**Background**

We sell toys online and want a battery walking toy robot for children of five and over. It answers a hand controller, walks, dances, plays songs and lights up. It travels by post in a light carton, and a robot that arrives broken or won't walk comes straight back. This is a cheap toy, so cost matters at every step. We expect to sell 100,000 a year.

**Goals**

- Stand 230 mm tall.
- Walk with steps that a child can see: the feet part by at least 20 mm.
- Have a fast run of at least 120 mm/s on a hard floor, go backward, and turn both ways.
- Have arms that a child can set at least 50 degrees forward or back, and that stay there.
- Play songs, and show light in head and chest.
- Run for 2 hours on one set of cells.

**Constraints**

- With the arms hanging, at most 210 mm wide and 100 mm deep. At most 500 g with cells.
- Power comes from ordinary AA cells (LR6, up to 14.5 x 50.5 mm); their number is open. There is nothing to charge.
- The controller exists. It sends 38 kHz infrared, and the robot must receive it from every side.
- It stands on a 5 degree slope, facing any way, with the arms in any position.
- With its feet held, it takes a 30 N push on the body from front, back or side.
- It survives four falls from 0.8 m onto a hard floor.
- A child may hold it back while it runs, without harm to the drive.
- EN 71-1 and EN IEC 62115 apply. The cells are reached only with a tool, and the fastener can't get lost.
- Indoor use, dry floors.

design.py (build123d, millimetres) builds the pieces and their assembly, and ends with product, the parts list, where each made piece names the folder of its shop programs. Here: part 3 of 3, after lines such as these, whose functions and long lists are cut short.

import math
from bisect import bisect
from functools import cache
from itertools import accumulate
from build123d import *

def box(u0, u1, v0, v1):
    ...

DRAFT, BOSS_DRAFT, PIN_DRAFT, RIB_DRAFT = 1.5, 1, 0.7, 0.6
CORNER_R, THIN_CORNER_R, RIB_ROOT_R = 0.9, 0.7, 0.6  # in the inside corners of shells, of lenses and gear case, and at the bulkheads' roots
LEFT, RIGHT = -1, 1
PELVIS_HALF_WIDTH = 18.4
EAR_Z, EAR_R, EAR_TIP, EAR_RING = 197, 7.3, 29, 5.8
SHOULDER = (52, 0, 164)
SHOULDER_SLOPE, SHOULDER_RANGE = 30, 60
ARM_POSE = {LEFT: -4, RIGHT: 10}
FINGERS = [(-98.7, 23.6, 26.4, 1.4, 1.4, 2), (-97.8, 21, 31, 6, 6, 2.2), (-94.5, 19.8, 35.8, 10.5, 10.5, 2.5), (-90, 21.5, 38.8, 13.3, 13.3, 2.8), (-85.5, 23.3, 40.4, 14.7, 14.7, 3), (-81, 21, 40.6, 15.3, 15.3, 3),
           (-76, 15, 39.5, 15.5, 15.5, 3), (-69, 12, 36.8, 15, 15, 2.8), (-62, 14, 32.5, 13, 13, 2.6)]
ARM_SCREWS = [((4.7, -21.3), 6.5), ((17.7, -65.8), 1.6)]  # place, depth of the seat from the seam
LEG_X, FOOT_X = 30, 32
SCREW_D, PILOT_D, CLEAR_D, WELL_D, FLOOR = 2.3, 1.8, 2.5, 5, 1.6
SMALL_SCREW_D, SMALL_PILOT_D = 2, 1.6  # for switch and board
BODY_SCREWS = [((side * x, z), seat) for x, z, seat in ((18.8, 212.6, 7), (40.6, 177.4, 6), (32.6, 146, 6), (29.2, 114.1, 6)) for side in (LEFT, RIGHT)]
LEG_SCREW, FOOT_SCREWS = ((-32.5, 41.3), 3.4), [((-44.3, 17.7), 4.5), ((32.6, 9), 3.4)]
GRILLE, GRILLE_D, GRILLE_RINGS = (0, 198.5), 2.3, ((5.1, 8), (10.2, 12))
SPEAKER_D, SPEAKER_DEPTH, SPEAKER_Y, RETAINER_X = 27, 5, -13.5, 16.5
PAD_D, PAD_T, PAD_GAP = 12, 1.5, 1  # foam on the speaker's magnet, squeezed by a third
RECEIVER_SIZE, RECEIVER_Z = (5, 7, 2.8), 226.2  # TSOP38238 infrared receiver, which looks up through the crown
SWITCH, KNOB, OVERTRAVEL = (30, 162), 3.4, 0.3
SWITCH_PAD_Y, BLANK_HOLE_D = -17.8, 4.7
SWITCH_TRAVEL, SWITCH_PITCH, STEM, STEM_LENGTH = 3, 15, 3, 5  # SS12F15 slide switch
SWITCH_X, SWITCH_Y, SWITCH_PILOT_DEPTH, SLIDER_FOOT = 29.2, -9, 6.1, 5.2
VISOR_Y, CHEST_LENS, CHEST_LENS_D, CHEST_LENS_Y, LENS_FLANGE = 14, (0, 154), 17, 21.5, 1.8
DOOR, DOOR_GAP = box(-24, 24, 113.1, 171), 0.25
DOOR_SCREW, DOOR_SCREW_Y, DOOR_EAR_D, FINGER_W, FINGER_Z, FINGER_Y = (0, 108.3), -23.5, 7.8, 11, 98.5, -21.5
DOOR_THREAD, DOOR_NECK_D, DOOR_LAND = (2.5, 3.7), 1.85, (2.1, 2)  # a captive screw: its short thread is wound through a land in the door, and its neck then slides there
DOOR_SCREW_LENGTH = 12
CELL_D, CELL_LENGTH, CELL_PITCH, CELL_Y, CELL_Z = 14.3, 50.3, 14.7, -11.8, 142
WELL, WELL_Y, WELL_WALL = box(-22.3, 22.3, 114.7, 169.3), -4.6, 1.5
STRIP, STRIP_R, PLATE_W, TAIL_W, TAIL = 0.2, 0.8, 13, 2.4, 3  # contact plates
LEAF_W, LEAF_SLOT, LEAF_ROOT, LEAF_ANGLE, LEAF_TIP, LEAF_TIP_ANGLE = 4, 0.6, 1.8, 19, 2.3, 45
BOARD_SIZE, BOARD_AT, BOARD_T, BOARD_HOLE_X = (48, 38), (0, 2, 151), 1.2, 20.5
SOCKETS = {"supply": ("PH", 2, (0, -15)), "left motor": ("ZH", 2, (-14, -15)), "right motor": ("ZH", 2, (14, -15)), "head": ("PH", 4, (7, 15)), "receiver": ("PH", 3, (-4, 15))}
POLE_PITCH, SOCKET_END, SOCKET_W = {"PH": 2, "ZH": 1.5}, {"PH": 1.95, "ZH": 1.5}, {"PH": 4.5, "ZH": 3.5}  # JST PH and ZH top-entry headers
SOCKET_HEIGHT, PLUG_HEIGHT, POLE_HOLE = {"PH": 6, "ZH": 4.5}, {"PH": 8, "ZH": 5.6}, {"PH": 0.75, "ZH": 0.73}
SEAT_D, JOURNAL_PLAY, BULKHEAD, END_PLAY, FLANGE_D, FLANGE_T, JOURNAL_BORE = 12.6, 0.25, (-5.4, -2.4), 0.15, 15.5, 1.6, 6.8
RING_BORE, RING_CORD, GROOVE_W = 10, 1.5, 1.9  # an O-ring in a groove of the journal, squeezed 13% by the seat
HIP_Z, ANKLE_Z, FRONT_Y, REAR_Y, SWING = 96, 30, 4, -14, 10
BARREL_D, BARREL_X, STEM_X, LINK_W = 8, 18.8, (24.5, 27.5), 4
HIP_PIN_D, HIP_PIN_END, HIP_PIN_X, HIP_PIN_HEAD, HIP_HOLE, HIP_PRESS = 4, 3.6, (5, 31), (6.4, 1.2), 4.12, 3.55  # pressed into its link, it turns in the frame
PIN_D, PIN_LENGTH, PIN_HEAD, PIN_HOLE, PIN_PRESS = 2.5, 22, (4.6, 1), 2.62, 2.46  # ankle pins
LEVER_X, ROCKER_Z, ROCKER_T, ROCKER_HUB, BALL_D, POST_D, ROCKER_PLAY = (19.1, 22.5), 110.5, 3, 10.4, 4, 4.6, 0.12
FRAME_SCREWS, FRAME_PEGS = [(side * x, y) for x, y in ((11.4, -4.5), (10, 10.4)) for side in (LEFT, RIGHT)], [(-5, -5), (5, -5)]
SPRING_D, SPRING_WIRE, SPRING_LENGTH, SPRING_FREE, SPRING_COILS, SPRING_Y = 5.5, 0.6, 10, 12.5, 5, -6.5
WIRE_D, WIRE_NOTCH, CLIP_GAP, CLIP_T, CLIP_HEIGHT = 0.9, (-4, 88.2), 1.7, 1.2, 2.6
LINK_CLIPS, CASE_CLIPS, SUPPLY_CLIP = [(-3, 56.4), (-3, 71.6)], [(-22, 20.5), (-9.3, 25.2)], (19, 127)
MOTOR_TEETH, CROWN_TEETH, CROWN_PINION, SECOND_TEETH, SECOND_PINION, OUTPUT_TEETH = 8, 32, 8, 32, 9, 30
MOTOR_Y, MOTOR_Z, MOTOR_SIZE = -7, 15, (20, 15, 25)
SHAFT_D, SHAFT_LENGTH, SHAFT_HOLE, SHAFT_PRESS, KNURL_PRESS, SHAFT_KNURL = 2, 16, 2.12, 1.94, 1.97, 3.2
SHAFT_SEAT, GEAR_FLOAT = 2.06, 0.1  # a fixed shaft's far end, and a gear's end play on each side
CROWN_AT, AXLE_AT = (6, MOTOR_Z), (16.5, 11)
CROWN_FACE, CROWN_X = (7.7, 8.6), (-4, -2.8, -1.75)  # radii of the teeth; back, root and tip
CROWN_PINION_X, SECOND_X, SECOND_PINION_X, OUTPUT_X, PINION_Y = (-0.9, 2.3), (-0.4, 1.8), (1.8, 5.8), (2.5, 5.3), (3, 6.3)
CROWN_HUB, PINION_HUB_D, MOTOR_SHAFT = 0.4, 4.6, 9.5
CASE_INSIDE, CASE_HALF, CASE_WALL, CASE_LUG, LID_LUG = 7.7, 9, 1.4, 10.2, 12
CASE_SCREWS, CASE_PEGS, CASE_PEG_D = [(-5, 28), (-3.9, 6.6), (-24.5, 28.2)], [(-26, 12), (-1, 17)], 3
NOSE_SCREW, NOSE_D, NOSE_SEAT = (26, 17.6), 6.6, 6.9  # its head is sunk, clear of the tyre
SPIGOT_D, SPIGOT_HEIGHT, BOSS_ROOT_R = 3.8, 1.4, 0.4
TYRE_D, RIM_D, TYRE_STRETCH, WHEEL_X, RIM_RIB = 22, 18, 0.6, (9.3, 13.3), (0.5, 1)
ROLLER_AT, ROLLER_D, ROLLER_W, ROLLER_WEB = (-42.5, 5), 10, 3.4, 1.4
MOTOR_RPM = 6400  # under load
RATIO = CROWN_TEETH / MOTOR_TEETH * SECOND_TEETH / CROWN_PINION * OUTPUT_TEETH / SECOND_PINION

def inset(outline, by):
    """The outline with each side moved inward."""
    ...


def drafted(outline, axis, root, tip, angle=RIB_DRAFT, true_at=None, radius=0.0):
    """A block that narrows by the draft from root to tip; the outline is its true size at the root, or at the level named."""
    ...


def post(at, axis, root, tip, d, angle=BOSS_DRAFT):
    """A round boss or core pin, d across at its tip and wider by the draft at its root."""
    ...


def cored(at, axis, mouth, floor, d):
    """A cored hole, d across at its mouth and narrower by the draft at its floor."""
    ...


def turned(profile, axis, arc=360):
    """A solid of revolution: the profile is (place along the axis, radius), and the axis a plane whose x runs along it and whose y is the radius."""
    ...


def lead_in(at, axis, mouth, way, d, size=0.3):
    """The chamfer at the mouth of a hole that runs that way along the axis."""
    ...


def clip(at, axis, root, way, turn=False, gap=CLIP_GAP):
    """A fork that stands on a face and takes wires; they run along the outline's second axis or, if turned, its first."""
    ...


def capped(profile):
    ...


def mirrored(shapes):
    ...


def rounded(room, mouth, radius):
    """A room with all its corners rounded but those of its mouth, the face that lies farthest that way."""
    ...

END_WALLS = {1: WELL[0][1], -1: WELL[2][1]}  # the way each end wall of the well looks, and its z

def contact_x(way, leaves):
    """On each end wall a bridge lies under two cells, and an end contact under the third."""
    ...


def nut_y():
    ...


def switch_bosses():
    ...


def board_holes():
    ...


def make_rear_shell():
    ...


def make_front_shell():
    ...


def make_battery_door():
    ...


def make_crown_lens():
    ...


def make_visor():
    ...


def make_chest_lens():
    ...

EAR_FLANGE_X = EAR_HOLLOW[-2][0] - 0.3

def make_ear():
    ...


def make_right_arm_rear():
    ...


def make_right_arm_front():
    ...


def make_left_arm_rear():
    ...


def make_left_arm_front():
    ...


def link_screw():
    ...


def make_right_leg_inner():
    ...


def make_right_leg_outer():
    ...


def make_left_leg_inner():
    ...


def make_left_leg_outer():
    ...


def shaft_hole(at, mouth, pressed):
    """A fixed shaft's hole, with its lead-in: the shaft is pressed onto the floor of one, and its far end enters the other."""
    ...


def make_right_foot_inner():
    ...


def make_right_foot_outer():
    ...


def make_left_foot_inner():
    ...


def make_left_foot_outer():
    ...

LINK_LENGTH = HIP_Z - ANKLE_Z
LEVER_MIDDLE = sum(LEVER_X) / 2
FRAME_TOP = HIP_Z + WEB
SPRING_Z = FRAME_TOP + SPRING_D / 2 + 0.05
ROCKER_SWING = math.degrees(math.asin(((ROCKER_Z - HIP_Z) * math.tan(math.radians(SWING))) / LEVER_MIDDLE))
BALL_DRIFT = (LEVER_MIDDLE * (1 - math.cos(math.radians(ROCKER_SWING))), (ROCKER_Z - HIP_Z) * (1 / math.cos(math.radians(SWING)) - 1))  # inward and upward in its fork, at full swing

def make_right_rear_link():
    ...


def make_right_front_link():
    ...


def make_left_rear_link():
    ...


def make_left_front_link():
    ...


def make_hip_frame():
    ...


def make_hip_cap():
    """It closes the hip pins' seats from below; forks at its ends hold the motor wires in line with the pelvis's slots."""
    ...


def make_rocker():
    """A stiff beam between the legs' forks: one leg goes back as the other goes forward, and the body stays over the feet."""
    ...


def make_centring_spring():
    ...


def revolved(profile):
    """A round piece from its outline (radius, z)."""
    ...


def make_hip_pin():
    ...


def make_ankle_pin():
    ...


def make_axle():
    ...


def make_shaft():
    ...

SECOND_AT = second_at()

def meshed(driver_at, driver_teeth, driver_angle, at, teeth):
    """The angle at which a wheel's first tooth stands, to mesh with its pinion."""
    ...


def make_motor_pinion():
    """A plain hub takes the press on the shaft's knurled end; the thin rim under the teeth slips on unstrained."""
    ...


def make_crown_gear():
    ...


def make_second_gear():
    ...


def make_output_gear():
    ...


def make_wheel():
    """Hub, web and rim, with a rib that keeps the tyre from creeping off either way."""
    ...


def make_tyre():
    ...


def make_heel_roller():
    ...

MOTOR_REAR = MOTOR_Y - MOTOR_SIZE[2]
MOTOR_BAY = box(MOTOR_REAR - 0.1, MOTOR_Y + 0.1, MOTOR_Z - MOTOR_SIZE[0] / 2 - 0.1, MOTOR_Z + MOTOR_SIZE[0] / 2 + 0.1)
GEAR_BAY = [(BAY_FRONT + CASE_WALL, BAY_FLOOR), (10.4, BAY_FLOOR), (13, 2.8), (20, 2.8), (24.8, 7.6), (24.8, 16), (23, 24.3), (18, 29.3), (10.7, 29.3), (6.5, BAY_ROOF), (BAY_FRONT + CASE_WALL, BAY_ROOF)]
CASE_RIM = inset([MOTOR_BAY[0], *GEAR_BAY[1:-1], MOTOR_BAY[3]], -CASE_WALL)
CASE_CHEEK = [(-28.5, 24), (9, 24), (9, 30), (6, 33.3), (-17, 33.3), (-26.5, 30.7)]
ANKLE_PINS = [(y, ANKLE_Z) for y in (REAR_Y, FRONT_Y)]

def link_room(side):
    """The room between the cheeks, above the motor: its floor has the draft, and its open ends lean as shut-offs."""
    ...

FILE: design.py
def case_bays(side):
    """The rooms for motor and gears."""
    floor = CASE_INSIDE * side
    motor, gears = (drafted(outline, "x", -side, floor, true_at=floor) for outline in (MOTOR_BAY, GEAR_BAY))
    return [rounded(bay, (-side, 0, 0), THIN_CORNER_R) for bay in (motor, gears - post(NOSE_SCREW, "x", floor + 0.3 * side, -2 * side, NOSE_D - 0.4, RIB_DRAFT))]


def case_boss(at, side, tip, d):
    """A boss on the case's floor, d across at its tip, with a radius at its root."""
    floor = CASE_INSIDE * side
    foot = post(at, "x", floor, tip, d) + post(at, "x", floor + 0.3 * side, floor, d + 1.2, 0)
    return foot.fillet(BOSS_ROOT_R, foot.edges().filter_by(GeomType.CIRCLE).filter_by_position(Axis.X, floor - 0.01, floor + 0.01).sort_by(SortBy.RADIUS)[:1])


def motor_seats(side):
    """Seats for the motor's two ends, and a slot for its tags."""
    return [post((0, MOTOR_Z), "y", MOTOR_Y - 1, MOTOR_Y + 2, 6.2, 0), post((0, MOTOR_Z), "y", MOTOR_REAR + 1, MOTOR_REAR - 2, 10.2, 0),
            drafted(box(MOTOR_REAR - 2, MOTOR_REAR + 1, MOTOR_Z - 8, MOTOR_Z + 8), "x", -side, 1.8 * side, 0)]


def case_holes(side):
    """The holes for axle, ankle pins and screws."""
    return [post(AXLE_AT, "x", 0, 11 * side, SHAFT_HOLE, 0), *(post(at, "x", 7 * side, 13 * side, PIN_HOLE if side < 0 else PIN_PRESS, 0) for at in ANKLE_PINS),
            *(cored(at, "x", -2 * side, (NOSE_SEAT if side < 0 and at == NOSE_SCREW else 11) * side, CLEAR_D + 0.2 if side < 0 else PILOT_D + 0.08) for at in (*CASE_SCREWS, NOSE_SCREW))]


def spigot(at, play=0.0):
    """The end of a lid's boss, which enters the case's boss and puts the halves in line; with play, its seat there."""
    r, axis = (SPIGOT_D + play) / 2, Plane((0, *at), x_dir=(-1, 0, 0), z_dir=(0, 0, 1))
    return turned(capped([(-0.1, r + 0.3), (0.2, r), (SPIGOT_HEIGHT + 0.2, r)] if play else [(-0.1, r), (SPIGOT_HEIGHT - 0.3, r), (SPIGOT_HEIGHT, r - 0.3)]), axis)


@cache
def case_half(side):
    """The half on the -x side takes the screws' and pins' heads, and the two fixed shafts are pressed into it; the other takes their points."""
    out, floor, root = CASE_HALF * side, CASE_INSIDE * side, (CASE_INSIDE + 0.3) * side
    spigots, back = (CASE_SCREWS[-1], NOSE_SCREW), CROWN_X[0] - CROWN_HUB - GEAR_FLOAT
    tips = {CROWN_AT: back, SECOND_AT: back, AXLE_AT: back} if side < 0 else {CROWN_AT: CROWN_PINION_X[1] + GEAR_FLOAT, SECOND_AT: SECOND_PINION_X[1] + GEAR_FLOAT, AXLE_AT: OUTPUT_X[1] + 0.3}
    with BuildPart() as case:
        add(drafted(CASE_RIM, "x", 0, out, BOSS_DRAFT, radius=2.5))
        fillet(case.faces().sort_by(Axis((0, 0, 0), (side, 0, 0)))[-1].edges(), THIN_CORNER_R + CASE_HALF - CASE_INSIDE)
        add([drafted(CASE_CHEEK, "x", floor - side, out, 0, radius=1), post(NOSE_SCREW, "x", 0, out, NOSE_D - 0.2, RIB_DRAFT), post(CASE_SCREWS[1], "x", 0, out, 4.8, RIB_DRAFT)])
        add([link_room(side), *case_bays(side)], mode=Mode.SUBTRACT)
        add([*(case_boss(at, side, tip, 4.4 if at == AXLE_AT else 4) for at, tip in tips.items()), *(post(at, "x", root, 0, 5.6 if at in spigots else 4.8) for at in CASE_SCREWS),
             *(post(at, "x", root, LID_LUG if side > 0 else -CASE_LUG, 5.4, 0) for at in ANKLE_PINS), *(post(at, "x", out, out + 2.5 * side, CASE_PEG_D, 0) for at in CASE_PEGS),
             *(drafted(box(y - 1, y + 1, MOTOR_Z - 5, MOTOR_Z + 5), "x", floor, side * MOTOR_SIZE[1] / 2, 0) for y in (MOTOR_Y - 4, MOTOR_REAR + 4)),
             *(prong for at, turn in zip(CASE_CLIPS, (True, False)) for prong in clip(at, "x", out, side, turn))])
        if side < 0:
            # A pad beside the second shaft, clear of the crown gear, takes that gear's end
            add(drafted(box(SECOND_AT[0] + 1.3, SECOND_AT[0] + 2.9, SECOND_AT[1] - 0.8, SECOND_AT[1] + 2.2), "x", root, SECOND_X[0] - GEAR_FLOAT))
            add([*(spigot(at, 0.08) for at in spigots), post(NOSE_SCREW, "x", out - 1, -NOSE_SEAT, 4.6, 0), *(lead_in(at, "x", -CASE_LUG, 1, PIN_HOLE) for at in ANKLE_PINS)], mode=Mode.SUBTRACT)
        else:
            add([spigot(at) for at in spigots])
            add([lead_in(at, "x", floor, 1, PIN_PRESS) for at in ANKLE_PINS], mode=Mode.SUBTRACT)
        add([*motor_seats(side), *case_holes(side), lead_in(AXLE_AT, "x", tips[AXLE_AT], side, SHAFT_HOLE, 0.5), *(hole for at in (CROWN_AT, SECOND_AT) for hole in shaft_hole(at, tips[at], side < 0))], mode=Mode.SUBTRACT)
    return case.part


def make_gear_case():
    return case_half(-1)


def make_gear_case_lid():
    return case_half(1)


# ---------------------------------------------------------------- electrics

RETAINER_Y, RETAINER_T = SPEAKER_Y + SPEAKER_DEPTH + PAD_GAP, 1.6
LAMP_Y = RETAINER_Y + 7
SLIDER_Y = (SWITCH_PAD_Y - 2.4, SWITCH_Y - 1.2)


def retainer_windows():
    return [drafted(box(-2.8, 2.8, -4, 4), "y", -1, LAMP_Y - RETAINER_Y, 1), post((0, 0), "y", 3, 10, 3.1, 0), *(post((x, 0), "y", -1, 2, CLEAR_D, 0) for x in (-RETAINER_X, RETAINER_X))]


@cache
def make_speaker_retainer():
    """A bar that presses on the speaker's foam pad, with a bridge for the head's lamp."""
    with BuildPart() as bar:
        with BuildSketch(Plane.XZ):
            SlotCenterToCenter(2 * RETAINER_X, 5.6)
        extrude(amount=-RETAINER_T)
        add(drafted(box(-4.3, 4.3, -2.8, 2.8), "y", RETAINER_T, LAMP_Y - RETAINER_Y + 2, 1))
        add(retainer_windows(), mode=Mode.SUBTRACT)
    return bar.part

@cache
def make_slider():
    """The knob stands on a wider foot, which lies over the switch's stem and can't pass the slot."""
    square = lambda size, x=0: box(x - size / 2, x + size / 2, -size / 2, size / 2)
    foot = SLIDER_Y[1] - SWITCH_PAD_Y - 1.7
    with BuildPart() as knob:
        add([drafted(square(SLIDER_FOOT), "z", 0, foot), drafted(square(KNOB, SWITCH[0] - SWITCH_X), "z", foot, SLIDER_Y[1] - SLIDER_Y[0])])
        chamfer(knob.edges().group_by(Axis.Z)[-1], 0.3)
        add(drafted(square(STEM + 0.2), "z", -1, STEM_LENGTH - (SWITCH_Y - SLIDER_Y[1]), true_at=0), mode=Mode.SUBTRACT)
    return knob.part


def bent_strip(moves):
    """The side view of a strip that starts at the origin along +x, lying on y = 0: moves are lengths, and (angle,) bends toward +y."""
    at, heading, sides = Vector(0, STRIP / 2), 0, ([], [])
    for move in moves:
        across = lambda angle: Vector(0, STRIP / 2).rotate(Axis.Z, angle)
        if isinstance(move, tuple):
            centre = at + across(heading) * math.copysign(2 * STRIP_R / STRIP + 1, move[0])
            steps = [(centre + (at - centre).rotate(Axis.Z, move[0] * f), heading + move[0] * f) for f in (0, 0.5, 1)]
        else:
            steps = [(at, heading), (at + Vector(move, 0).rotate(Axis.Z, heading), heading)]
        for way, edges in zip((-1, 1), sides):
            edges.append((Edge.make_line, Edge.make_three_point_arc)[len(steps) - 2](*(p + across(a) * way for p, a in steps)))
        at, heading = steps[-1]
    return Face(Wire([*sides[0], *sides[1], Edge.make_line(sides[0][0] @ 0, sides[1][0] @ 0), Edge.make_line(sides[0][-1] @ 1, sides[1][-1] @ 1)]))


CONTACT_HEIGHT = (WELL[2][1] - WELL[0][1] - CELL_LENGTH) / 2 + 0.2  # the leaf presses on its cell
LEAF_LENGTH = (CONTACT_HEIGHT - STRIP - (2 * STRIP_R + STRIP) * (1 - math.cos(math.radians(LEAF_ANGLE)))) / math.sin(math.radians(LEAF_ANGLE))
PLATE_LENGTH = LEAF_ROOT + LEAF_LENGTH + LEAF_TIP + math.radians(LEAF_ANGLE + LEAF_TIP_ANGLE) * (STRIP_R + STRIP / 2)
TAIL_ROOT = WELL_WALL - STRIP_R + 0.06


def leaf_places(leaves):
    return [(k - (leaves - 1) / 2) * CELL_PITCH for k in range(leaves)]


def contact(leaves, bent=True):
    """A battery contact, lying on z = 0 from the well's floor along +x. Each leaf is cut out of the plate, which lies on the wall on either side of it. The tail passes the floor and is folded onto its back."""
    half, leaf = leaf_places(leaves)[-1] + PLATE_W / 2, bent_strip([LEAF_ROOT, (LEAF_ANGLE,), LEAF_LENGTH, (-LEAF_TIP_ANGLE,), LEAF_TIP])
    tail = bent_strip([TAIL_ROOT, (90,), TAIL] if bent else [TAIL_ROOT + math.pi / 2 * (STRIP_R + STRIP / 2) + TAIL])
    standing = lambda side_view, y, width: Solid.extrude(Plane.XZ.offset(-y - width / 2) * side_view, (0, -width, 0))
    with BuildPart() as plate:
        with BuildSketch():
            Rectangle(PLATE_LENGTH, 2 * half, align=(Align.MIN, Align.CENTER))
            with Locations([(LEAF_ROOT, y) for y in leaf_places(leaves)]):
                Rectangle(PLATE_LENGTH, LEAF_W + 2 * LEAF_SLOT, align=(Align.MIN, Align.CENTER), mode=Mode.SUBTRACT)
        extrude(amount=STRIP)
        add([*(standing(leaf, y, LEAF_W) for y in leaf_places(leaves)), standing(tail, 0, TAIL_W).rotate(Axis.Z, 180)])
    return plate.part


@cache
def make_bridge_contact():
    return contact(2)


@cache
def make_end_contact():
    return contact(1)


def poles(name):
    """The places of a socket's poles, from its middle."""
    series, count, _ = SOCKETS[name]
    return [(k - (count - 1) / 2) * POLE_PITCH[series] for k in range(count)]


@cache
def make_board():
    with BuildPart() as board:
        with BuildSketch():
            RectangleRounded(*BOARD_SIZE, 1.5)
            with Locations((-BOARD_HOLE_X, 0), (BOARD_HOLE_X, 0)):
                Circle(SMALL_SCREW_D / 2 + 0.1, mode=Mode.SUBTRACT)
            for name, (series, _, (x, z)) in SOCKETS.items():
                with Locations([(pin - x, z) for pin in poles(name)]):
                    Circle(POLE_HOLE[series] / 2, mode=Mode.SUBTRACT)
        extrude(amount=BOARD_T)
    return board.part


# ---------------------------------------------------------------- bought parts


def cross_recess(top, width):
    return [drafted(box(-a, a, -b, b), "z", top + 0.1, top - 1, 12) for a, b in ((width / 2, 0.35), (0.35, width / 2))]


@cache
def make_tapping_screw(length, d=SCREW_D):
    head, height = 0.95 * d, 0.83 * d
    with BuildPart() as screw:
        add(revolved([(0, -length), (0.1 * d, -length), (d / 2, 0.8 * d - length), (d / 2, 0), (head, 0), (head, 0.48 * d), (0.85 * d, 0.69 * d), (0.63 * d, height), (0, height)]))
        add(cross_recess(height, d), mode=Mode.SUBTRACT)
    return screw.part


@cache
def make_door_screw():
    (d, thread), tip, neck = DOOR_THREAD, -DOOR_SCREW_LENGTH, DOOR_NECK_D / 2
    with BuildPart() as screw:
        add(revolved([(0, tip), (neck, tip), (d / 2, tip + 0.3), (d / 2, tip + thread), (neck, tip + thread), (neck, 0), (2.5, 0), (2.5, 0.95), (2.1, 1.7), (1.45, 2.1), (0, 2.1)]))
        add(cross_recess(2.1, 2.8), mode=Mode.SUBTRACT)
    return screw.part


@cache
def make_nut():
    with BuildPart() as nut:
        with BuildSketch():
            RegularPolygon(2.5, 6, major_radius=False)
            Circle(1.25, mode=Mode.SUBTRACT)
        extrude(amount=2)
    return nut.part


@cache
def make_washer():
    return revolved(box(1.35, 3, 0, 0.5))


@cache
def make_o_ring(bore_d, cord):
    with BuildPart() as o_ring:
        Torus((bore_d + cord) / 2, cord / 2)
    return o_ring.part


@cache
def make_foam_pad():
    return revolved(box(0, PAD_D / 2, 0, PAD_T))


@cache
def make_cell():
    r = CELL_D / 2
    return revolved([(0, 0), (r - 0.4, 0), (r, 0.5), (r, CELL_LENGTH - 1.7), (r - 0.4, CELL_LENGTH - 1.2), (2.55, CELL_LENGTH - 1.2), (2.55, CELL_LENGTH), (0, CELL_LENGTH)])


MOTOR_TAG, MOTOR_EDGE_R = 6.5, 0.5


@cache
def make_motor():
    across, flats, length = MOTOR_SIZE
    with BuildPart() as motor:
        with BuildSketch():
            Circle(across / 2)
            Rectangle(across, flats, mode=Mode.INTERSECT)
        extrude(amount=-length)
        fillet(motor.edges(), MOTOR_EDGE_R)
        add([post((0, 0), "z", 0, 1.6, 6, 0), post((0, 0), "z", -length, -length - 2, 10, 0), *mirrored([drafted(box(MOTOR_TAG - 0.2, MOTOR_TAG + 0.2, -1, 1), "z", -length, -length - 2.5, 0)])])
        add(post((0, 0), "z", 2, -length + 1, SHAFT_D + 0.06, 0), mode=Mode.SUBTRACT)
    return motor.part


@cache
def make_motor_shaft():
    return revolved(box(0, SHAFT_D / 2, 1.05 - MOTOR_SIZE[2], MOTOR_SHAFT))


@cache
def make_speaker():
    r = SPEAKER_D / 2
    with BuildPart() as speaker:
        add(revolved([(0, 0.9), (r - 1.6, 0.4), (r - 1.5, 0), (r, 0), (r, 1.8), (r - 2, 2.4), (6.5, 2.6), (6.5, SPEAKER_DEPTH), (0, SPEAKER_DEPTH)]))
        add(mirrored([drafted(box(2, 4, 8.5, 10.5), "z", 2, 3, 0)]))
    return speaker.part


@cache
def make_lamp():
    with BuildPart() as led:
        add(revolved([(0, 0), (1.9, 0), (1.9, 1), (1.5, 1), (1.5, 3.7), (1.3, 4.45), (0.75, 5), (0, 5.2)]))
        add(mirrored([drafted(box(1, 1.5, -0.25, 0.25), "z", 0, -4, 0)]))
    return led.part


RECEIVER_PITCH, RECEIVER_LEAD = 2.1, 3


@cache
def make_receiver():
    """Its face lies on z = 0, under the lens; the leads are cut short."""
    width, length, thick = RECEIVER_SIZE
    with BuildPart() as receiver:
        Box(width, length, thick, align=(Align.CENTER, Align.CENTER, Align.MAX))
        Sphere(1.9)
        with Locations([(k * RECEIVER_PITCH, length / 2, -thick / 2) for k in (-1, 0, 1)]):
            Box(0.5, RECEIVER_LEAD, 0.5, align=(Align.CENTER, Align.MIN, Align.CENTER))
    return receiver.part


@cache
def make_switch():
    with BuildPart() as switch:
        with BuildSketch():
            Rectangle(5.6, SWITCH_PITCH + 4.5)
            with Locations((0, -SWITCH_PITCH / 2), (0, SWITCH_PITCH / 2)):
                Circle(1.1, mode=Mode.SUBTRACT)
        extrude(amount=-0.5)
        add([drafted(box(-2.8, 2.8, -5.3, 5.3), "z", -0.5, -5.5, 0), *(drafted(box(-0.7, 0.7, y - 0.2, y + 0.2), "z", -5.5, -8, 0) for y in (-3, 0, 3))])
        add([drafted(box(-STEM / 2 - 0.05, STEM / 2 + 0.05, -(STEM + SWITCH_TRAVEL) / 2, (STEM + SWITCH_TRAVEL) / 2), "z", 1, -1, 0),
             drafted(box(-2.05, 2.05, -3.4, 3.4), "z", -0.5, -2.6, 0)], mode=Mode.SUBTRACT)
    return switch.part


@cache
def make_switch_stem():
    with BuildPart() as stem:
        add([drafted(box(-STEM / 2, STEM / 2, -STEM / 2, STEM / 2), "z", -1, STEM_LENGTH, 0), drafted(box(-2, 2, -1.8, 1.8), "z", -0.55, -2.55, 0)])
    return stem.part


def socket_outline(name, inside=0.0):
    series = SOCKETS[name][0]
    end, half = poles(name)[-1] + SOCKET_END[series], SOCKET_W[series] / 2
    return inset(box(-end, end, -half, half), inside)


@cache
def make_socket(name):
    height = SOCKET_HEIGHT[SOCKETS[name][0]]
    with BuildPart() as socket:
        add(drafted(socket_outline(name), "z", 0, height, 0))
        add([drafted(socket_outline(name, 0.5), "z", 1.2, height + 1, 0), drafted(box(-0.6, 0.6, 1, 3), "z", 2, height + 1, 0)], mode=Mode.SUBTRACT)
        add([post((x, 0), "z", 0, -3.2, 0.6, 0) for x in poles(name)])
    return socket.part


@cache
def make_plug(name):
    series = SOCKETS[name][0]
    collar_ = SOCKET_HEIGHT[series] + 0.5
    with BuildPart() as plug:
        add([drafted(socket_outline(name, 0.49), "z", 1.2, collar_, 0), drafted(socket_outline(name, 0.05), "z", collar_, PLUG_HEIGHT[series], 0),
             drafted(box(-0.5, 0.5, 1, SOCKET_W[series] / 2 - 0.05), "z", 2.5, collar_ + 0.5, 0)])
    return plug.part


# ---------------------------------------------------------------- places

SIDES = {"left": LEFT, "right": RIGHT}
X, Y, Z = (1, 0, 0), (0, 1, 0), (0, 0, 1)


def way(axis, sign):
    return [sign * v for v in axis]


def along_x(x, at, sign=1, turn=0):
    """A piece's z along the product's x, at (y, z)."""
    return Plane((x, *at), x_dir=Y, z_dir=way(X, sign)).location * Rot(0, 0, turn)


def along_y(y, at, sign=1, turn=0):
    """A piece's z along the product's y, at (x, z), with its own y upward."""
    return Plane((at[0], y, at[1]), x_dir=way(X, -sign), z_dir=way(Y, sign)).location * Rot(0, 0, turn)


def shoulder(side):
    """The centre of an arm's ball, and the axis about which it swings forward."""
    slope = math.radians(SHOULDER_SLOPE)
    return [side * SHOULDER[0], *SHOULDER[1:]], [math.cos(slope), 0, -side * math.sin(slope)]


def arm_place(side):
    return Location(*map(tuple, shoulder(side)), ARM_POSE[side])


def ring_place(side):
    centre, axis = map(Vector, shoulder(side))
    return Plane(centre + axis * side * sum(BULKHEAD) / 2, z_dir=axis).location


def finger_tip(side):
    z, inner, outer, *_ = FINGERS[0]
    return list((arm_place(side) * Pos(side * (inner + outer) / 2, 0, z)).position)


def contact_place(way_, leaves):
    """The plate lies on its end wall, which leans by the draft."""
    return Plane((contact_x(way_, leaves), WELL_Y, END_WALLS[way_]), x_dir=way(Y, -1), z_dir=way(Z, way_)).location * Rot(0, RIB_DRAFT, 0)


def socket_at(name):
    x, z = SOCKETS[name][2]
    return x, BOARD_AT[2] + z


SECOND_TURN = meshed(CROWN_AT, CROWN_PINION, 0, SECOND_AT, SECOND_TEETH)
OUTPUT_TURN = meshed(SECOND_AT, SECOND_PINION, SECOND_TURN, AXLE_AT, OUTPUT_TEETH)
SWITCH_AT, STEM_AT = (SWITCH_X, SWITCH[1]), (SWITCH_X, SWITCH[1] + SWITCH_TRAVEL / 2)
BOARD_TOP, POST_TOP = BOARD_AT[1] + BOARD_T, ROCKER_Z + ROCKER_T / 2 + 0.2


# ---------------------------------------------------------------- wires


def wire(colour, *stops):
    """A stranded wire that rounds the corners of a line of points; they lie on the frame unless a body's name comes before them."""
    bodies, points, on = [], [], "frame"
    for stop in stops:
        if isinstance(stop, str):
            on = stop
        else:
            bodies.append(on)
            points.append(Vector(stop))
    legs = list(zip(points, points[1:]))
    through = [points[0], *((a + b) / 2 for a, b in legs[1:-1]), points[-1]]
    return {"d": WIRE_D, "finish": f"{colour} plastic", "through": [[on, [round(v, 2) for v in p], [round(v, 3) for v in (b - a).normalized()]] for on, p, (a, b) in zip(bodies, through, legs)]}


def into_plug(name, pole, come):
    """A wire's last points: it comes from above (1) or below (-1) and turns into one pole of a plug."""
    (x, z), y = socket_at(name), BOARD_TOP + PLUG_HEIGHT[SOCKETS[name][0]]
    return (x + pole, y + 3.9, z + 8.5 * come), (x + pole, y + 3.9, z), (x + pole, y, z)


def motor_wire(name, side, pole):
    """From a motor's tag through two forks on the gear case, two on the front link and one on the hip cap, to the board. It hangs slack across ankle and hip."""
    foot, tag, off = side * FOOT_X, MOTOR_Z + pole * MOTOR_TAG, WIRE_D / 2 * pole
    beside, on_link, (notch_y, notch_z) = foot + side * (CASE_HALF + 1.2), side * (STEM_X[1] + 1.4), WIRE_NOTCH
    (run_y, run_z), (rise, _), (link_y, low), (_, high) = *CASE_CLIPS, *LINK_CLIPS
    return wire("red" if pole > 0 else "black", f"{name} foot", (foot + side, MOTOR_REAR - 2.3, tag), (foot + side * 3, MOTOR_REAR - 2.6, tag), (beside + side * 0.6, MOTOR_REAR - 2.9, tag - 1),
                (beside, run_y - 9, run_z + off), (beside, run_y + 7, run_z + off), (beside, rise - off, run_z + off - 3), (beside, rise - off, ANKLE_Z + 0.5), (foot + side * 8, rise + 1 - off, ANKLE_Z + 13),
                f"{name} leg", (on_link, link_y - off, low - 11), (on_link, link_y - off, low + 5), (on_link, link_y - off, high + 7), (on_link + side * 4, notch_y - off, notch_z),
                "frame", (side * (PELVIS_HALF_WIDTH + 6), notch_y - off, notch_z), (side * (4 + off), notch_y - off, notch_z), (side * (4 + off), 13, notch_z), (side * (4 + off), 13, 110),
                (side * (11 + off), 12.5, 119), *into_plug(f"{name} motor", side * pole * POLE_PITCH["ZH"] / 2, -1))


def head_wire(colour, name, pole, *start):
    """From the speaker, the lamp or the receiver down the neck to the board."""
    x = socket_at(name)[0] + pole
    return wire(colour, *start, (0.7 * x, 5, 179), *into_plug(name, pole, 1))


def supply_wires():
    """Plus runs from the bottom end contact through the switch to the board, minus from the top end contact."""
    behind, (x, z), pins = WELL_Y + WELL_WALL + STRIP, SWITCH_AT, SWITCH_Y + 7.8
    low, high, (clip_x, clip_z) = WELL[0][1] + TAIL, WELL[2][1] - TAIL, SUPPLY_CLIP
    return [wire("red", (CELL_PITCH, behind + 0.5, low), (clip_x, behind + 1.2, low + 3), (clip_x, behind + 1.2, clip_z + 6), (25.5, 0, 138), (x - 1, 0.5, z - 11), (x, pins + 2.4, z - 4), (x, pins + 0.2, z)),
            wire("red", (x, pins, z + 3), (x, 4, z + 3), (x - 3, 10, z - 4), (18, 16, z - 10), (7, 17, z - 12), *into_plug("supply", 1, 1)),
            wire("black", (-CELL_PITCH, behind + 0.5, high), (-17, behind + 2, high + 7), (-17, 8, high + 7), (-18, 14, 160), (-8, 17, 150), *into_plug("supply", -1, 1))]


def all_wires():
    z, lead, level = GRILLE[1], RECEIVER_SIZE[1] / 2 + RECEIVER_LEAD, RECEIVER_Z - RECEIVER_SIZE[2] / 2
    return [*supply_wires(), *(motor_wire(name, side, pole) for name, side in SIDES.items() for pole in (1, -1)),
            *(head_wire("yellow", "head", pole, (3 * end, SPEAKER_Y + 3, z - 9.5), (3 * end, SPEAKER_Y + 8, z - 10), (end + 1.5, -1, z - 14)) for end, pole in zip((-1, 1), poles("head")[:2])),
            *(head_wire("blue", "head", pole, (1.25 * end, LAMP_Y - 4.8, z), (1.25 * end, LAMP_Y - 4.8, z - 5), (1.25 * end + 5, LAMP_Y, z - 10)) for end, pole in zip((-1, 1), poles("head")[2:])),
            *(head_wire("green", "receiver", pole, (pole, lead, level), (pole, lead + 3, level), (pole, lead + 3, z - 10)) for pole in poles("receiver"))]


if __name__ == "__main__":
    sides, pair = (LEFT, RIGHT), (-1, 1)
    assembly = Compound(children=[
        Location() * make_rear_shell(),  # Rear shell-1
        Location() * make_front_shell(),  # Front shell-1
        Location() * make_battery_door(),  # Battery door-1
        Location() * make_crown_lens(),  # Crown lens-1
        Location() * make_visor(),  # Visor-1
        along_y(CHEST_LENS_Y, CHEST_LENS) * make_chest_lens(),  # Chest lens-1
        *[along_x(side * EAR_FLANGE_X, (0, EAR_Z), side) * make_ear() for side in sides],  # Ear
        *[along_y(-seat, at, -1) * make_tapping_screw(12) for at, seat in BODY_SCREWS],  # Body screw
        along_y(DOOR_SCREW_Y, DOOR_SCREW, -1) * make_door_screw(),  # Door screw-1
        along_y(nut_y(), DOOR_SCREW) * make_nut(),  # Door nut-1
        *[Location((k * CELL_PITCH, CELL_Y, CELL_Z), (0, 180 * k, 0)) * Pos(0, 0, -CELL_LENGTH / 2) * make_cell() for k in (-1, 0, 1)],  # Cell
        *[contact_place(end, 2) * make_bridge_contact() for end in END_WALLS],  # Bridge contact
        *[contact_place(end, 1) * make_end_contact() for end in END_WALLS],  # End contact
        along_y(SWITCH_Y, SWITCH_AT, -1) * make_switch(),  # Switch-1
        along_y(SWITCH_Y, STEM_AT, -1) * make_switch_stem(),  # Switch stem-1
        along_y(SLIDER_Y[1], STEM_AT, -1) * make_slider(),  # Slider-1
        *[along_y(SWITCH_Y + 0.5, at) * make_tapping_screw(6, SMALL_SCREW_D) for at in switch_bosses()],  # Switch screw
        along_y(SPEAKER_Y, GRILLE, 1, 180) * make_speaker(),  # Speaker-1
        along_y(SPEAKER_Y + SPEAKER_DEPTH, GRILLE) * make_foam_pad(),  # Speaker pad-1
        Pos(GRILLE[0], RETAINER_Y, GRILLE[1]) * make_speaker_retainer(),  # Speaker retainer-1
        along_y(LAMP_Y - 1, GRILLE) * make_lamp(),  # Head lamp-1
        *[along_y(RETAINER_Y + RETAINER_T, (side * RETAINER_X, GRILLE[1])) * make_tapping_screw(8) for side in sides],  # Retainer screw
        along_y(BOARD_AT[1], BOARD_AT[::2]) * make_board(),  # Board-1
        along_y(BOARD_TOP, socket_at("supply")) * make_socket("supply"),  # Socket-1
        along_y(BOARD_TOP, socket_at("supply")) * make_plug("supply"),  # Plug-1
        *[along_y(BOARD_TOP, socket_at(f"{name} motor")) * make_socket("left motor") for name in SIDES],  # Motor socket
        *[along_y(BOARD_TOP, socket_at(f"{name} motor")) * make_plug("left motor") for name in SIDES],  # Motor plug
        along_y(BOARD_TOP, socket_at("head")) * make_socket("head"),  # Head socket-1
        along_y(BOARD_TOP, socket_at("head")) * make_plug("head"),  # Head plug-1
        along_y(BOARD_TOP, socket_at("receiver")) * make_socket("receiver"),  # Receiver socket-1
        along_y(BOARD_TOP, socket_at("receiver")) * make_plug("receiver"),  # Receiver plug-1
        Pos(0, 0, RECEIVER_Z) * make_receiver(),  # Infrared receiver-1
        *[along_y(BOARD_TOP, at) * make_tapping_screw(6, SMALL_SCREW_D) for at in board_holes()],  # Board screw
        arm_place(LEFT) * make_left_arm_rear(),  # Left arm rear-1
        arm_place(LEFT) * make_left_arm_front(),  # Left arm front-1
        arm_place(RIGHT) * make_right_arm_rear(),  # Right arm rear-1
        arm_place(RIGHT) * make_right_arm_front(),  # Right arm front-1
        *[arm_place(side) * along_y(-seat, (side * x, z), -1) * make_tapping_screw(8) for side in sides for (x, z), seat in ARM_SCREWS],  # Arm screw
        *[ring_place(side) * make_o_ring(RING_BORE, RING_CORD) for side in sides],  # Friction ring
        Location() * make_hip_frame(),  # Hip frame-1
        Location() * make_hip_cap(),  # Hip cap-1
        *[Pos(*at, FRAME_TOP) * make_tapping_screw(8) for at in FRAME_SCREWS],  # Hip screw
        Pos(0, FRONT_Y, ROCKER_Z) * make_rocker(),  # Rocker-1
        along_x(-SPRING_LENGTH / 2, (SPRING_Y, SPRING_Z)) * make_centring_spring(),  # Centring spring-1
        Pos(0, FRONT_Y, POST_TOP) * make_washer(),  # Rocker washer-1
        Pos(0, FRONT_Y, POST_TOP + 0.5) * make_tapping_screw(8),  # Rocker screw-1
        Pos(0, FRONT_Y, HIP_Z) * make_left_front_link(),  # Left front link-1
        Pos(0, REAR_Y, HIP_Z) * make_left_rear_link(),  # Left rear link-1
        Pos(0, FRONT_Y, HIP_Z) * make_right_front_link(),  # Right front link-1
        Pos(0, REAR_Y, HIP_Z) * make_right_rear_link(),  # Right rear link-1
        *[along_x(side * HIP_PIN_X[0], (y, HIP_Z), -side) * make_hip_pin() for side in sides for y in (FRONT_Y, REAR_Y)],  # Hip pin
        *[along_x(side * FOOT_X - CASE_LUG, at, -1) * make_ankle_pin() for side in sides for at in ANKLE_PINS],  # Ankle pin
        Pos(-LEG_X, 0, 0) * make_left_leg_inner(),  # Left leg inner-1
        Pos(-LEG_X, 0, 0) * make_left_leg_outer(),  # Left leg outer-1
        Pos(LEG_X, 0, 0) * make_right_leg_inner(),  # Right leg inner-1
        Pos(LEG_X, 0, 0) * make_right_leg_outer(),  # Right leg outer-1
        *[along_x(side * (LEG_X - LEG_SCREW[1]), LEG_SCREW[0], -side) * make_tapping_screw(8) for side in sides],  # Calf screw
        *[along_x(side * (LEG_X - link_screw()[1]), link_screw()[0], -side) * make_tapping_screw(14) for side in sides],  # Link screw
        Pos(-FOOT_X, 0, 0) * make_left_foot_inner(),  # Left foot inner-1
        Pos(-FOOT_X, 0, 0) * make_left_foot_outer(),  # Left foot outer-1
        Pos(FOOT_X, 0, 0) * make_right_foot_inner(),  # Right foot inner-1
        Pos(FOOT_X, 0, 0) * make_right_foot_outer(),  # Right foot outer-1
        *[along_x(side * (FOOT_X - seat), at, -side) * make_tapping_screw(12) for side in sides for at, seat in FOOT_SCREWS],  # Foot screw
        *[Pos(side * FOOT_X, 0, 0) * make_gear_case() for side in sides],  # Gear case
        *[Pos(side * FOOT_X, 0, 0) * make_gear_case_lid() for side in sides],  # Gear case lid
        *[along_x(side * FOOT_X - (NOSE_SEAT if at == NOSE_SCREW else CASE_HALF), at, -1) * make_tapping_screw(14) for side in sides for at in (*CASE_SCREWS, NOSE_SCREW)],  # Case screw
        *[along_y(MOTOR_Y, (side * FOOT_X, MOTOR_Z), 1, 90) * make_motor() for side in sides],  # Motor
        *[along_y(MOTOR_Y, (side * FOOT_X, MOTOR_Z)) * make_motor_shaft() for side in sides],  # Motor shaft
        *[along_y(MOTOR_Y, (side * FOOT_X, MOTOR_Z)) * make_motor_pinion() for side in sides],  # Motor pinion
        *[along_x(side * FOOT_X, CROWN_AT) * make_crown_gear() for side in sides],  # Crown gear
        *[along_x(side * FOOT_X, SECOND_AT, 1, SECOND_TURN) * make_second_gear() for side in sides],  # Second gear
        *[along_x(side * FOOT_X, AXLE_AT, 1, OUTPUT_TURN) * make_output_gear() for side in sides],  # Output gear
        *[along_x(side * FOOT_X, at, -side if at == ROLLER_AT else 1) * make_shaft() for side in sides for at in (CROWN_AT, SECOND_AT, ROLLER_AT)],  # Shaft
        *[along_x(side * FOOT_X, AXLE_AT) * make_axle() for side in sides],  # Axle
        *[along_x(side * FOOT_X + end * WHEEL_X[0], AXLE_AT, end) * make_wheel() for side in sides for end in pair],  # Wheel
        *[along_x(side * FOOT_X + end * WHEEL_X[0], AXLE_AT, end) * make_tyre() for side in sides for end in pair],  # Tyre
        *[along_x(side * FOOT_X, ROLLER_AT) * make_heel_roller() for side in sides],  # Heel roller
    ])

    def copies(name, count, group=1):
        """The names of a piece's copies: the first so many, or the next group of so many."""
        return [f"{name}-{count * (group - 1) + k + 1}" for k in range(count)]

    def put(names, come=None, travel=30):
        return {"put": [names] if isinstance(names, str) else names, **({"from": list(come), "travel": travel} if come else {})}

    def group(name, *steps):
        return {"group": name, "steps": list(steps)}

    def hinge(name, on, at, axis, **more):
        return {"name": name, "type": "hinge", "on": on, "moves": more.pop("moves", name), "at": list(at), "axis": list(axis), **more}

    def made(names, material, finish, **more):
        return {name: {"folder": name.lower().replace(" ", "_"), "material": material, "finish": finish, **more} for name in names}

    def bought(names, article, **more):
        return {name: {"bought": article, **more} for name in names}

    white, black, natural = "#f4f4f6 plastic", "#121214 plastic", "#efe9d8 plastic"
    halves = lambda limb_, *kinds: [f"{hand} {limb_} {kind}" for hand in ("Left", "Right") for kind in kinds]
    motor, switch = "DC motor size 130, 4.5 V 8600 rpm, 0.6 A stalled, knurled shaft, with 100 nF", "slide switch in SS12F15 form, 2 A"
    pieces = {
        **made(["Rear shell", "Front shell", "Battery door", "Speaker retainer", *halves("arm", "rear", "front"), *halves("leg", "inner", "outer")], "ABS", white),
        **made(["Ear", "Hip frame", "Hip cap", *halves("foot", "inner", "outer"), "Wheel"], "ABS", black), **made([*halves("front", "link"), *halves("rear", "link"), "Gear case", "Gear case lid"], "acetal (POM)", black),
        **made(["Crown lens"], "ABS", "#101c78 plastic"), **made(["Visor", "Chest lens"], "ABS", "#2a62d8 plastic"), **made(["Slider"], "ABS", "#e8341c plastic"),
        **made(["Rocker", "Motor pinion", "Second gear", "Heel roller"], "acetal (POM)", natural), **made(["Crown gear", "Output gear"], "PA6", natural), **made(["Tyre"], "TPE", "black rubber"),
        **made(["Hip pin", "Ankle pin"], "bolt steel 23MnB4", "zinc steel"), **made(["Axle", "Shaft"], "cold-heading steel C10C", "zinc steel"),
        **made(["Bridge contact", "End contact"], "spring steel", "nickel", flexible=True, set=True), **made(["Centring spring"], "stainless steel 304", "stainless steel"), **made(["Board"], "FR4", "green plastic"),
        **bought(["Body screw", "Foot screw"], "TAPPING 2.3x12"), **bought(["Arm screw", "Calf screw", "Hip screw", "Rocker screw", "Retainer screw"], "TAPPING 2.3x8"), **bought(["Link screw", "Case screw"], "TAPPING 2.3x14"),
        **bought(["Board screw", "Switch screw"], "TAPPING 2x6"), **bought(["Door nut"], "ISO4032 M2.5"),
        **bought(["Door screw"], "captive pan-head screw M2.5x12 with waisted shank, cross recess", material="steel", finish="zinc steel", grams=0.55,
                 threads=[{"male": True, "d": DOOR_THREAD[0], "pitch": 0.45, "from": [0, 0, DOOR_THREAD[1] - DOOR_SCREW_LENGTH], "to": [0, 0, -DOOR_SCREW_LENGTH]}]),
        **bought(["Rocker washer"], "ISO7089 M2.5"), **bought(["Friction ring"], f"ORING {RING_BORE}x{RING_CORD}"), **bought(["Cell"], "CELL AA", grams=23), **bought(["Head lamp"], "LED 3", finish="#2a62d8 plastic"),
        **bought(["Motor"], motor, material="steel", finish="zinc steel", grams=16.2), **bought(["Motor shaft"], motor, material="steel", finish="steel", grams=0.8),
        **bought(["Switch"], switch, material="steel", finish="zinc steel", grams=1), **bought(["Switch stem"], switch, material="PA6", finish=black, grams=0.1),
        **bought(["Speaker"], "speaker 27 mm, 8 ohm 0.25 W", material="steel", finish="zinc steel", grams=5), **bought(["Speaker pad"], "self-adhesive foam pad 12 x 1.5", material="foam", finish="black rubber", grams=0.02),
        **bought(["Socket"], "JST B2B-PH-K socket, 2 poles 2 A", material="PA6", finish=natural, grams=0.15), **bought(["Plug"], "JST PHR-2 plug, 2 poles 2 A", material="PA6", finish=natural, grams=0.1),
        **bought(["Motor socket"], "JST B2B-ZR socket, 2 poles 1 A", material="PA6", finish=natural, grams=0.08), **bought(["Motor plug"], "JST ZHR-2 plug, 2 poles 1 A", material="PA6", finish=natural, grams=0.05),
        **bought(["Head socket"], "JST B4B-PH-K socket, 4 poles 2 A", material="PA6", finish=natural, grams=0.25), **bought(["Head plug"], "JST PHR-4 plug, 4 poles 2 A", material="PA6", finish=natural, grams=0.2),
        **bought(["Receiver socket"], "JST B3B-PH-K socket, 3 poles 2 A", material="PA6", finish=natural, grams=0.2), **bought(["Receiver plug"], "JST PHR-3 plug, 3 poles 2 A", material="PA6", finish=natural, grams=0.15),
        **bought(["Infrared receiver"], "TSOP38238 infrared receiver, 38 kHz, 2.5 to 5.5 V", material="bakelite", finish=black, grams=0.3)}

    sockets, plugs = ["Socket-1", *copies("Motor socket", 2), "Head socket-1", "Receiver socket-1"], ["Plug-1", *copies("Motor plug", 2), "Head plug-1", "Receiver plug-1"]
    bodies = {"frame": ["Rear shell-1"], "slider": ["Switch stem-1", "Slider-1"], "rocker": ["Rocker-1"]}
    joins = [["Visor-1", "Front shell-1", "glue"], ["Chest lens-1", "Front shell-1", "glue"], ["Door nut-1", "Rear shell-1", "press"], ["Head lamp-1", "Speaker retainer-1", "glue"],
             ["Speaker pad-1", "Speaker-1", "glue"], ["Infrared receiver-1", "Crown lens-1", "glue"], *([socket, "Board-1", "solder"] for socket in sockets),
             *([contact_, "Rear shell-1", "stake"] for contact_ in copies("Bridge contact", 2) + copies("End contact", 2)),
             # A plug is held by its socket's friction catch, and pulls out by hand
             *([plug, socket, "press"] for plug, socket in zip(plugs, sockets))]
    joints = [{"name": "power", "type": "slide", "on": "frame", "moves": "slider", "at": [STEM_AT[0], SWITCH_Y, STEM_AT[1]], "axis": list(Z), "range": [-SWITCH_TRAVEL, 0], "holds_by": ["Switch stem-1", "Switch-1"]},
              hinge("rocker", "frame", (0, FRONT_Y, ROCKER_Z), Z, range=[-ROCKER_SWING, ROCKER_SWING])]
    stops, loops, couples, drives, wheels, limbs_built = [], [], [], [], [], []

    for n, (name, side) in enumerate(SIDES.items(), 1):
        hand, x = name.title(), side * FOOT_X
        one = lambda piece: f"{piece}-{n}"
        links = [f"{hand} front link-1", f"{hand} rear link-1"]
        (*gear_shafts, roller_shaft), hip_pins, case_screws = copies("Shaft", 3, n), copies("Hip pin", 2, n), copies("Case screw", 4, n)
        hubs, tyres, ankle_pins, out, inward = copies("Wheel", 2, n), copies("Tyre", 2, n), copies("Ankle pin", 2, n), way(X, side), way(X, -side)
        bodies |= {f"{name} arm": [f"{hand} arm rear-1", f"{hand} arm front-1", *copies("Arm screw", 2, n), one("Friction ring")],
                   f"{name} leg": [links[0], hip_pins[0], f"{hand} leg inner-1", f"{hand} leg outer-1", one("Calf screw"), one("Link screw")], f"{name} rear link": [links[1], hip_pins[1]],
                   f"{name} foot": [one("Gear case"), one("Gear case lid"), one("Motor"), f"{hand} foot inner-1", f"{hand} foot outer-1", *case_screws, *copies("Foot screw", 2, n), *ankle_pins, *gear_shafts, roller_shaft],
                   f"{name} rotor": [one("Motor shaft"), one("Motor pinion")], f"{name} crown": [one("Crown gear")], f"{name} second": [one("Second gear")],
                   f"{name} wheels": [one("Axle"), one("Output gear"), *hubs, *tyres], f"{name} roller": [one("Heel roller")]}
        joins += [[a, b, "press"] for a, b in ((one("Motor pinion"), one("Motor shaft")), *((shaft, one("Gear case")) for shaft in gear_shafts), (roller_shaft, f"{hand} foot outer-1"), *zip(hip_pins, links),
                                               *((piece, one("Axle")) for piece in (one("Output gear"), *hubs)), *zip(tyres, hubs), *((pin, one("Gear case lid")) for pin in ankle_pins))]
        # A hip has no holder of its own: its foot's drive swings it and its gearing holds it, and the rocker's spring outweighs gravity over the whole swing
        joints += [hinge(f"{name} shoulder", "frame", *shoulder(side), moves=f"{name} arm", range=[end * SHOULDER_RANGE - ARM_POSE[side] for end in pair], holds_by=[one("Friction ring"), "Rear shell-1"]),
                   hinge(f"{name} hip", "frame", (side * LEG_X, FRONT_Y, HIP_Z), X, moves=f"{name} leg", range=[-SWING, SWING], holds_by="load"),
                   hinge(f"{name} rear hip", "frame", (side * LEG_X, REAR_Y, HIP_Z), X, moves=f"{name} rear link", range=[-SWING, SWING]),
                   hinge(f"{name} ankle", f"{name} leg", (x, FRONT_Y, ANKLE_Z), X, moves=f"{name} foot", range=[-SWING, SWING]),
                   hinge(f"{name} rotor", f"{name} foot", (x, MOTOR_Y, MOTOR_Z), Y),
                   *(hinge(f"{name} {part}", f"{name} foot", (x, *at), X) for part, at in (("crown", CROWN_AT), ("second", SECOND_AT), ("wheels", AXLE_AT), ("roller", ROLLER_AT)))]
        stops += [{"joint": f"{name} hip", "at": end * SWING, "between": links} for end in pair]
        # The rocker's ball lies in a fork, free across and upward; the slot is the line that it takes there
        loops += [{"between": [f"{name} rear link", f"{name} foot"], "at": [x, REAR_Y, ANKLE_Z], "axis": list(X)},
                  {"between": [f"{name} leg", "rocker"], "type": "slot", "at": [side * LEVER_MIDDLE, FRONT_Y, ROCKER_Z], "axis": list(X), "along": list(Vector(-side * BALL_DRIFT[0], 0, BALL_DRIFT[1]).normalized())}]
        couples += [{"follows": f"{name} {follower}", "drive": f"{name} {driver}", "ratio": -big / small, "between": [one(a), one(b)]} for follower, driver, big, small, a, b in (
            ("second", "wheels", OUTPUT_TEETH, SECOND_PINION, "Second gear", "Output gear"), ("crown", "second", SECOND_TEETH, CROWN_PINION, "Crown gear", "Second gear"),
            ("rotor", "crown", CROWN_TEETH, MOTOR_TEETH, "Motor pinion", "Crown gear"))]
        drives.append({"joint": f"{name} wheels", "by": [one("Motor"), one("Motor shaft")], "rated": 0.02, "peak": 0.08, "speed": round(MOTOR_RPM * 6 / RATIO)})
        wheels += [[f"{name} wheels", *tyres], [f"{name} roller", one("Heel roller")]]
        limbs_built += [
            group(f"{name} motor", put([one("Motor"), one("Motor shaft")]), put(one("Motor pinion"), Y)),
            group(f"{name} axle", put(one("Axle")), put(one("Output gear"), X)),
            *(group(link.lower(), put(link), put(pin, inward)) for link, pin in zip(links, hip_pins)),
            group(f"{name} shoe", put(f"{hand} foot outer-1"), put(roller_shaft, inward)),
            *(group(hub.lower(), put(hub), put(tyre, way(X, end))) for hub, tyre, end in zip(hubs, tyres, pair)),
            group(f"{name} leg", put(one("Gear case")), put(gear_shafts, X), *(put(part, X, 40) for part in (one("Crown gear"), f"@{name} motor", one("Second gear"), f"@{name} axle")), put(one("Gear case lid"), X), put(case_screws, way(X, -1)),
                  *(put(f"@{hub.lower()}", way(X, end)) for hub, end in zip(hubs, pair)), put([f"@{link.lower()}" for link in links], Z), put(ankle_pins, way(X, -1)),
                  put(f"@{name} shoe", out), put(one("Heel roller"), inward), put(f"{hand} foot inner-1", inward), put(copies("Foot screw", 2, n), inward, 40),
                  put(f"{hand} leg outer-1", out, 40), put(f"{hand} leg inner-1", inward, 40), put([one("Calf screw"), one("Link screw")], inward)),
            group(f"{name} arm", put(f"{hand} arm front-1"), put(f"{hand} arm rear-1", back := list((arm_place(side) * Pos(0, -1, 0)).position - arm_place(side).position)), put(copies("Arm screw", 2, n), back, 40),
                  put(one("Friction ring"), way(shoulder(side)[1], -side)))]

    rearward = way(Y, -1)
    order = [*limbs_built,
             group("legs", put("Hip cap-1"), *({"put": [f"@{name} leg"], "path": [[0, 0, 3.5], [side * 30, 0, 0]]} for name, side in SIDES.items()),
                   *(put(piece, Z) for piece in ("Hip frame-1", copies("Hip screw", 4), "Centring spring-1", "Rocker-1", "Rocker washer-1", "Rocker screw-1"))),
             group("switch", put(["Switch-1", "Switch stem-1"]), put("Slider-1", rearward)), group("speaker", put("Speaker-1"), put("Speaker pad-1", Y)), group("crown", put("Crown lens-1"), put("Infrared receiver-1", way(Z, -1))),
             group("retainer", put("Speaker retainer-1"), put("Head lamp-1", rearward)), group("board", put("Board-1"), put(sockets, Y)),
             group("front", put("Front shell-1"), put(["Visor-1", "Chest lens-1"], rearward, 45)),
             put("Rear shell-1"), put("Door nut-1", Y), put(copies("Bridge contact", 2) + copies("End contact", 2), rearward, 40), put("@switch", Y), put(copies("Switch screw", 2), Y),
             put("@speaker", Y), put("@retainer", Y), put(copies("Retainer screw", 2), Y), put("@board", Y), put(copies("Board screw", 2), Y),
             put("@legs", Y, 70), put("@crown", Y, 40), put(plugs, Y), *(put(f"@{name} arm", Y, 50) for name in SIDES), put(copies("Ear", 2), Y, 40), put("@front", Y, 70), put(copies("Body screw", 8), rearward, 45),
             put(copies("Cell", 3), rearward, 40), {"put": ["Battery door-1"], "turn": {"at": [0, -23, DOOR[2][1]], "axis": list(X), "angle": -15}, "path": [[0, -3, -3], [0, -30, 0]]}, put("Door screw-1", rearward)]

    def stride(step, swing, seconds=0.55):
        """One foot's motor pulses: that leg runs ahead, and the robot moves on."""
        return {"move": {"right hip": swing * SWING, "roll": step * LINK_LENGTH * math.sin(math.radians(SWING))}, "seconds": seconds}

    product = {
        "name": "Walking toy robot, 230 mm", "yearly": 100000, "pieces": pieces, "bodies": bodies, "joins": joins, "joints": joints, "stops": stops, "loops": loops, "couples": couples, "drives": drives,
        "tools": [{"on": f"{name.title()} arm front-1", "at": finger_tip(side), "payload_kg": 0} for name, side in SIDES.items()],
        "rolls": {"along": list(Y), "wheels": wheels},
        "springs": [{"copy": "Centring spring-1", "from": ["frame", [-SPRING_LENGTH / 2, SPRING_Y, SPRING_Z]], "to": ["rocker", [SPRING_LENGTH / 2, SPRING_Y, SPRING_Z]], "window": True}],
        # Supply: three AA cells, 4.5 V and 1.4 A at most, through the slide switch (the only stop) and, on the board, MOSFETs against reversed cells and a 1.5 A resettable fuse.
        # A 6.2 V Zener diode holds that rail down when the toy is pushed along and its motors generate. A regulator makes 3.3 V, 30 mA, for the controller, the sound memory and the receiver.
        # Each motor (0.17 A when its tyres slip, 0.6 A stalled) hangs on a bridge of four MOSFETs, through a 0.2 A resettable fuse of its own and a red and a black wire down pelvis, leg and foot.
        # The speaker (yellow wires) hangs on a MOSFET that a timer pulses, the head lamp (blue wires) on a transistor, and the infrared receiver in the crown (three green wires) on 3.3 V and an input; all pass the neck.
        # No lead fits another's socket: two PH poles for the supply, three for the receiver, four for speaker and head lamp together, and the smaller ZH (1 A) for the motors.
        # The chest lamp sits on the board, behind its lens. Commands come from a 38 kHz hand controller, a unit of its own that is left out. There is no brake, encoder or fan.
        "cables": all_wires(),
        "order": order,
        "show": [{"move": {"power": -SWITCH_TRAVEL}, "seconds": 0.3}, {"move": {"power": 0}, "light": True, "seconds": 0.3},
                 {"move": {"left shoulder": 50, "right shoulder": -45}, "seconds": 0.7}, stride(1, 1, 0.35), stride(3, -1), stride(5, 1), stride(7, -1), stride(8, 0, 0.35),
                 {"move": {"left shoulder": -40, "right shoulder": 45}, "seconds": 0.8}, {"move": {"roll": 0, "left shoulder": 0, "right shoulder": 0}, "seconds": 1.4}],
        "spec": {"size": [190, 90, 230], "grams": 400, "volts": 4.5}}
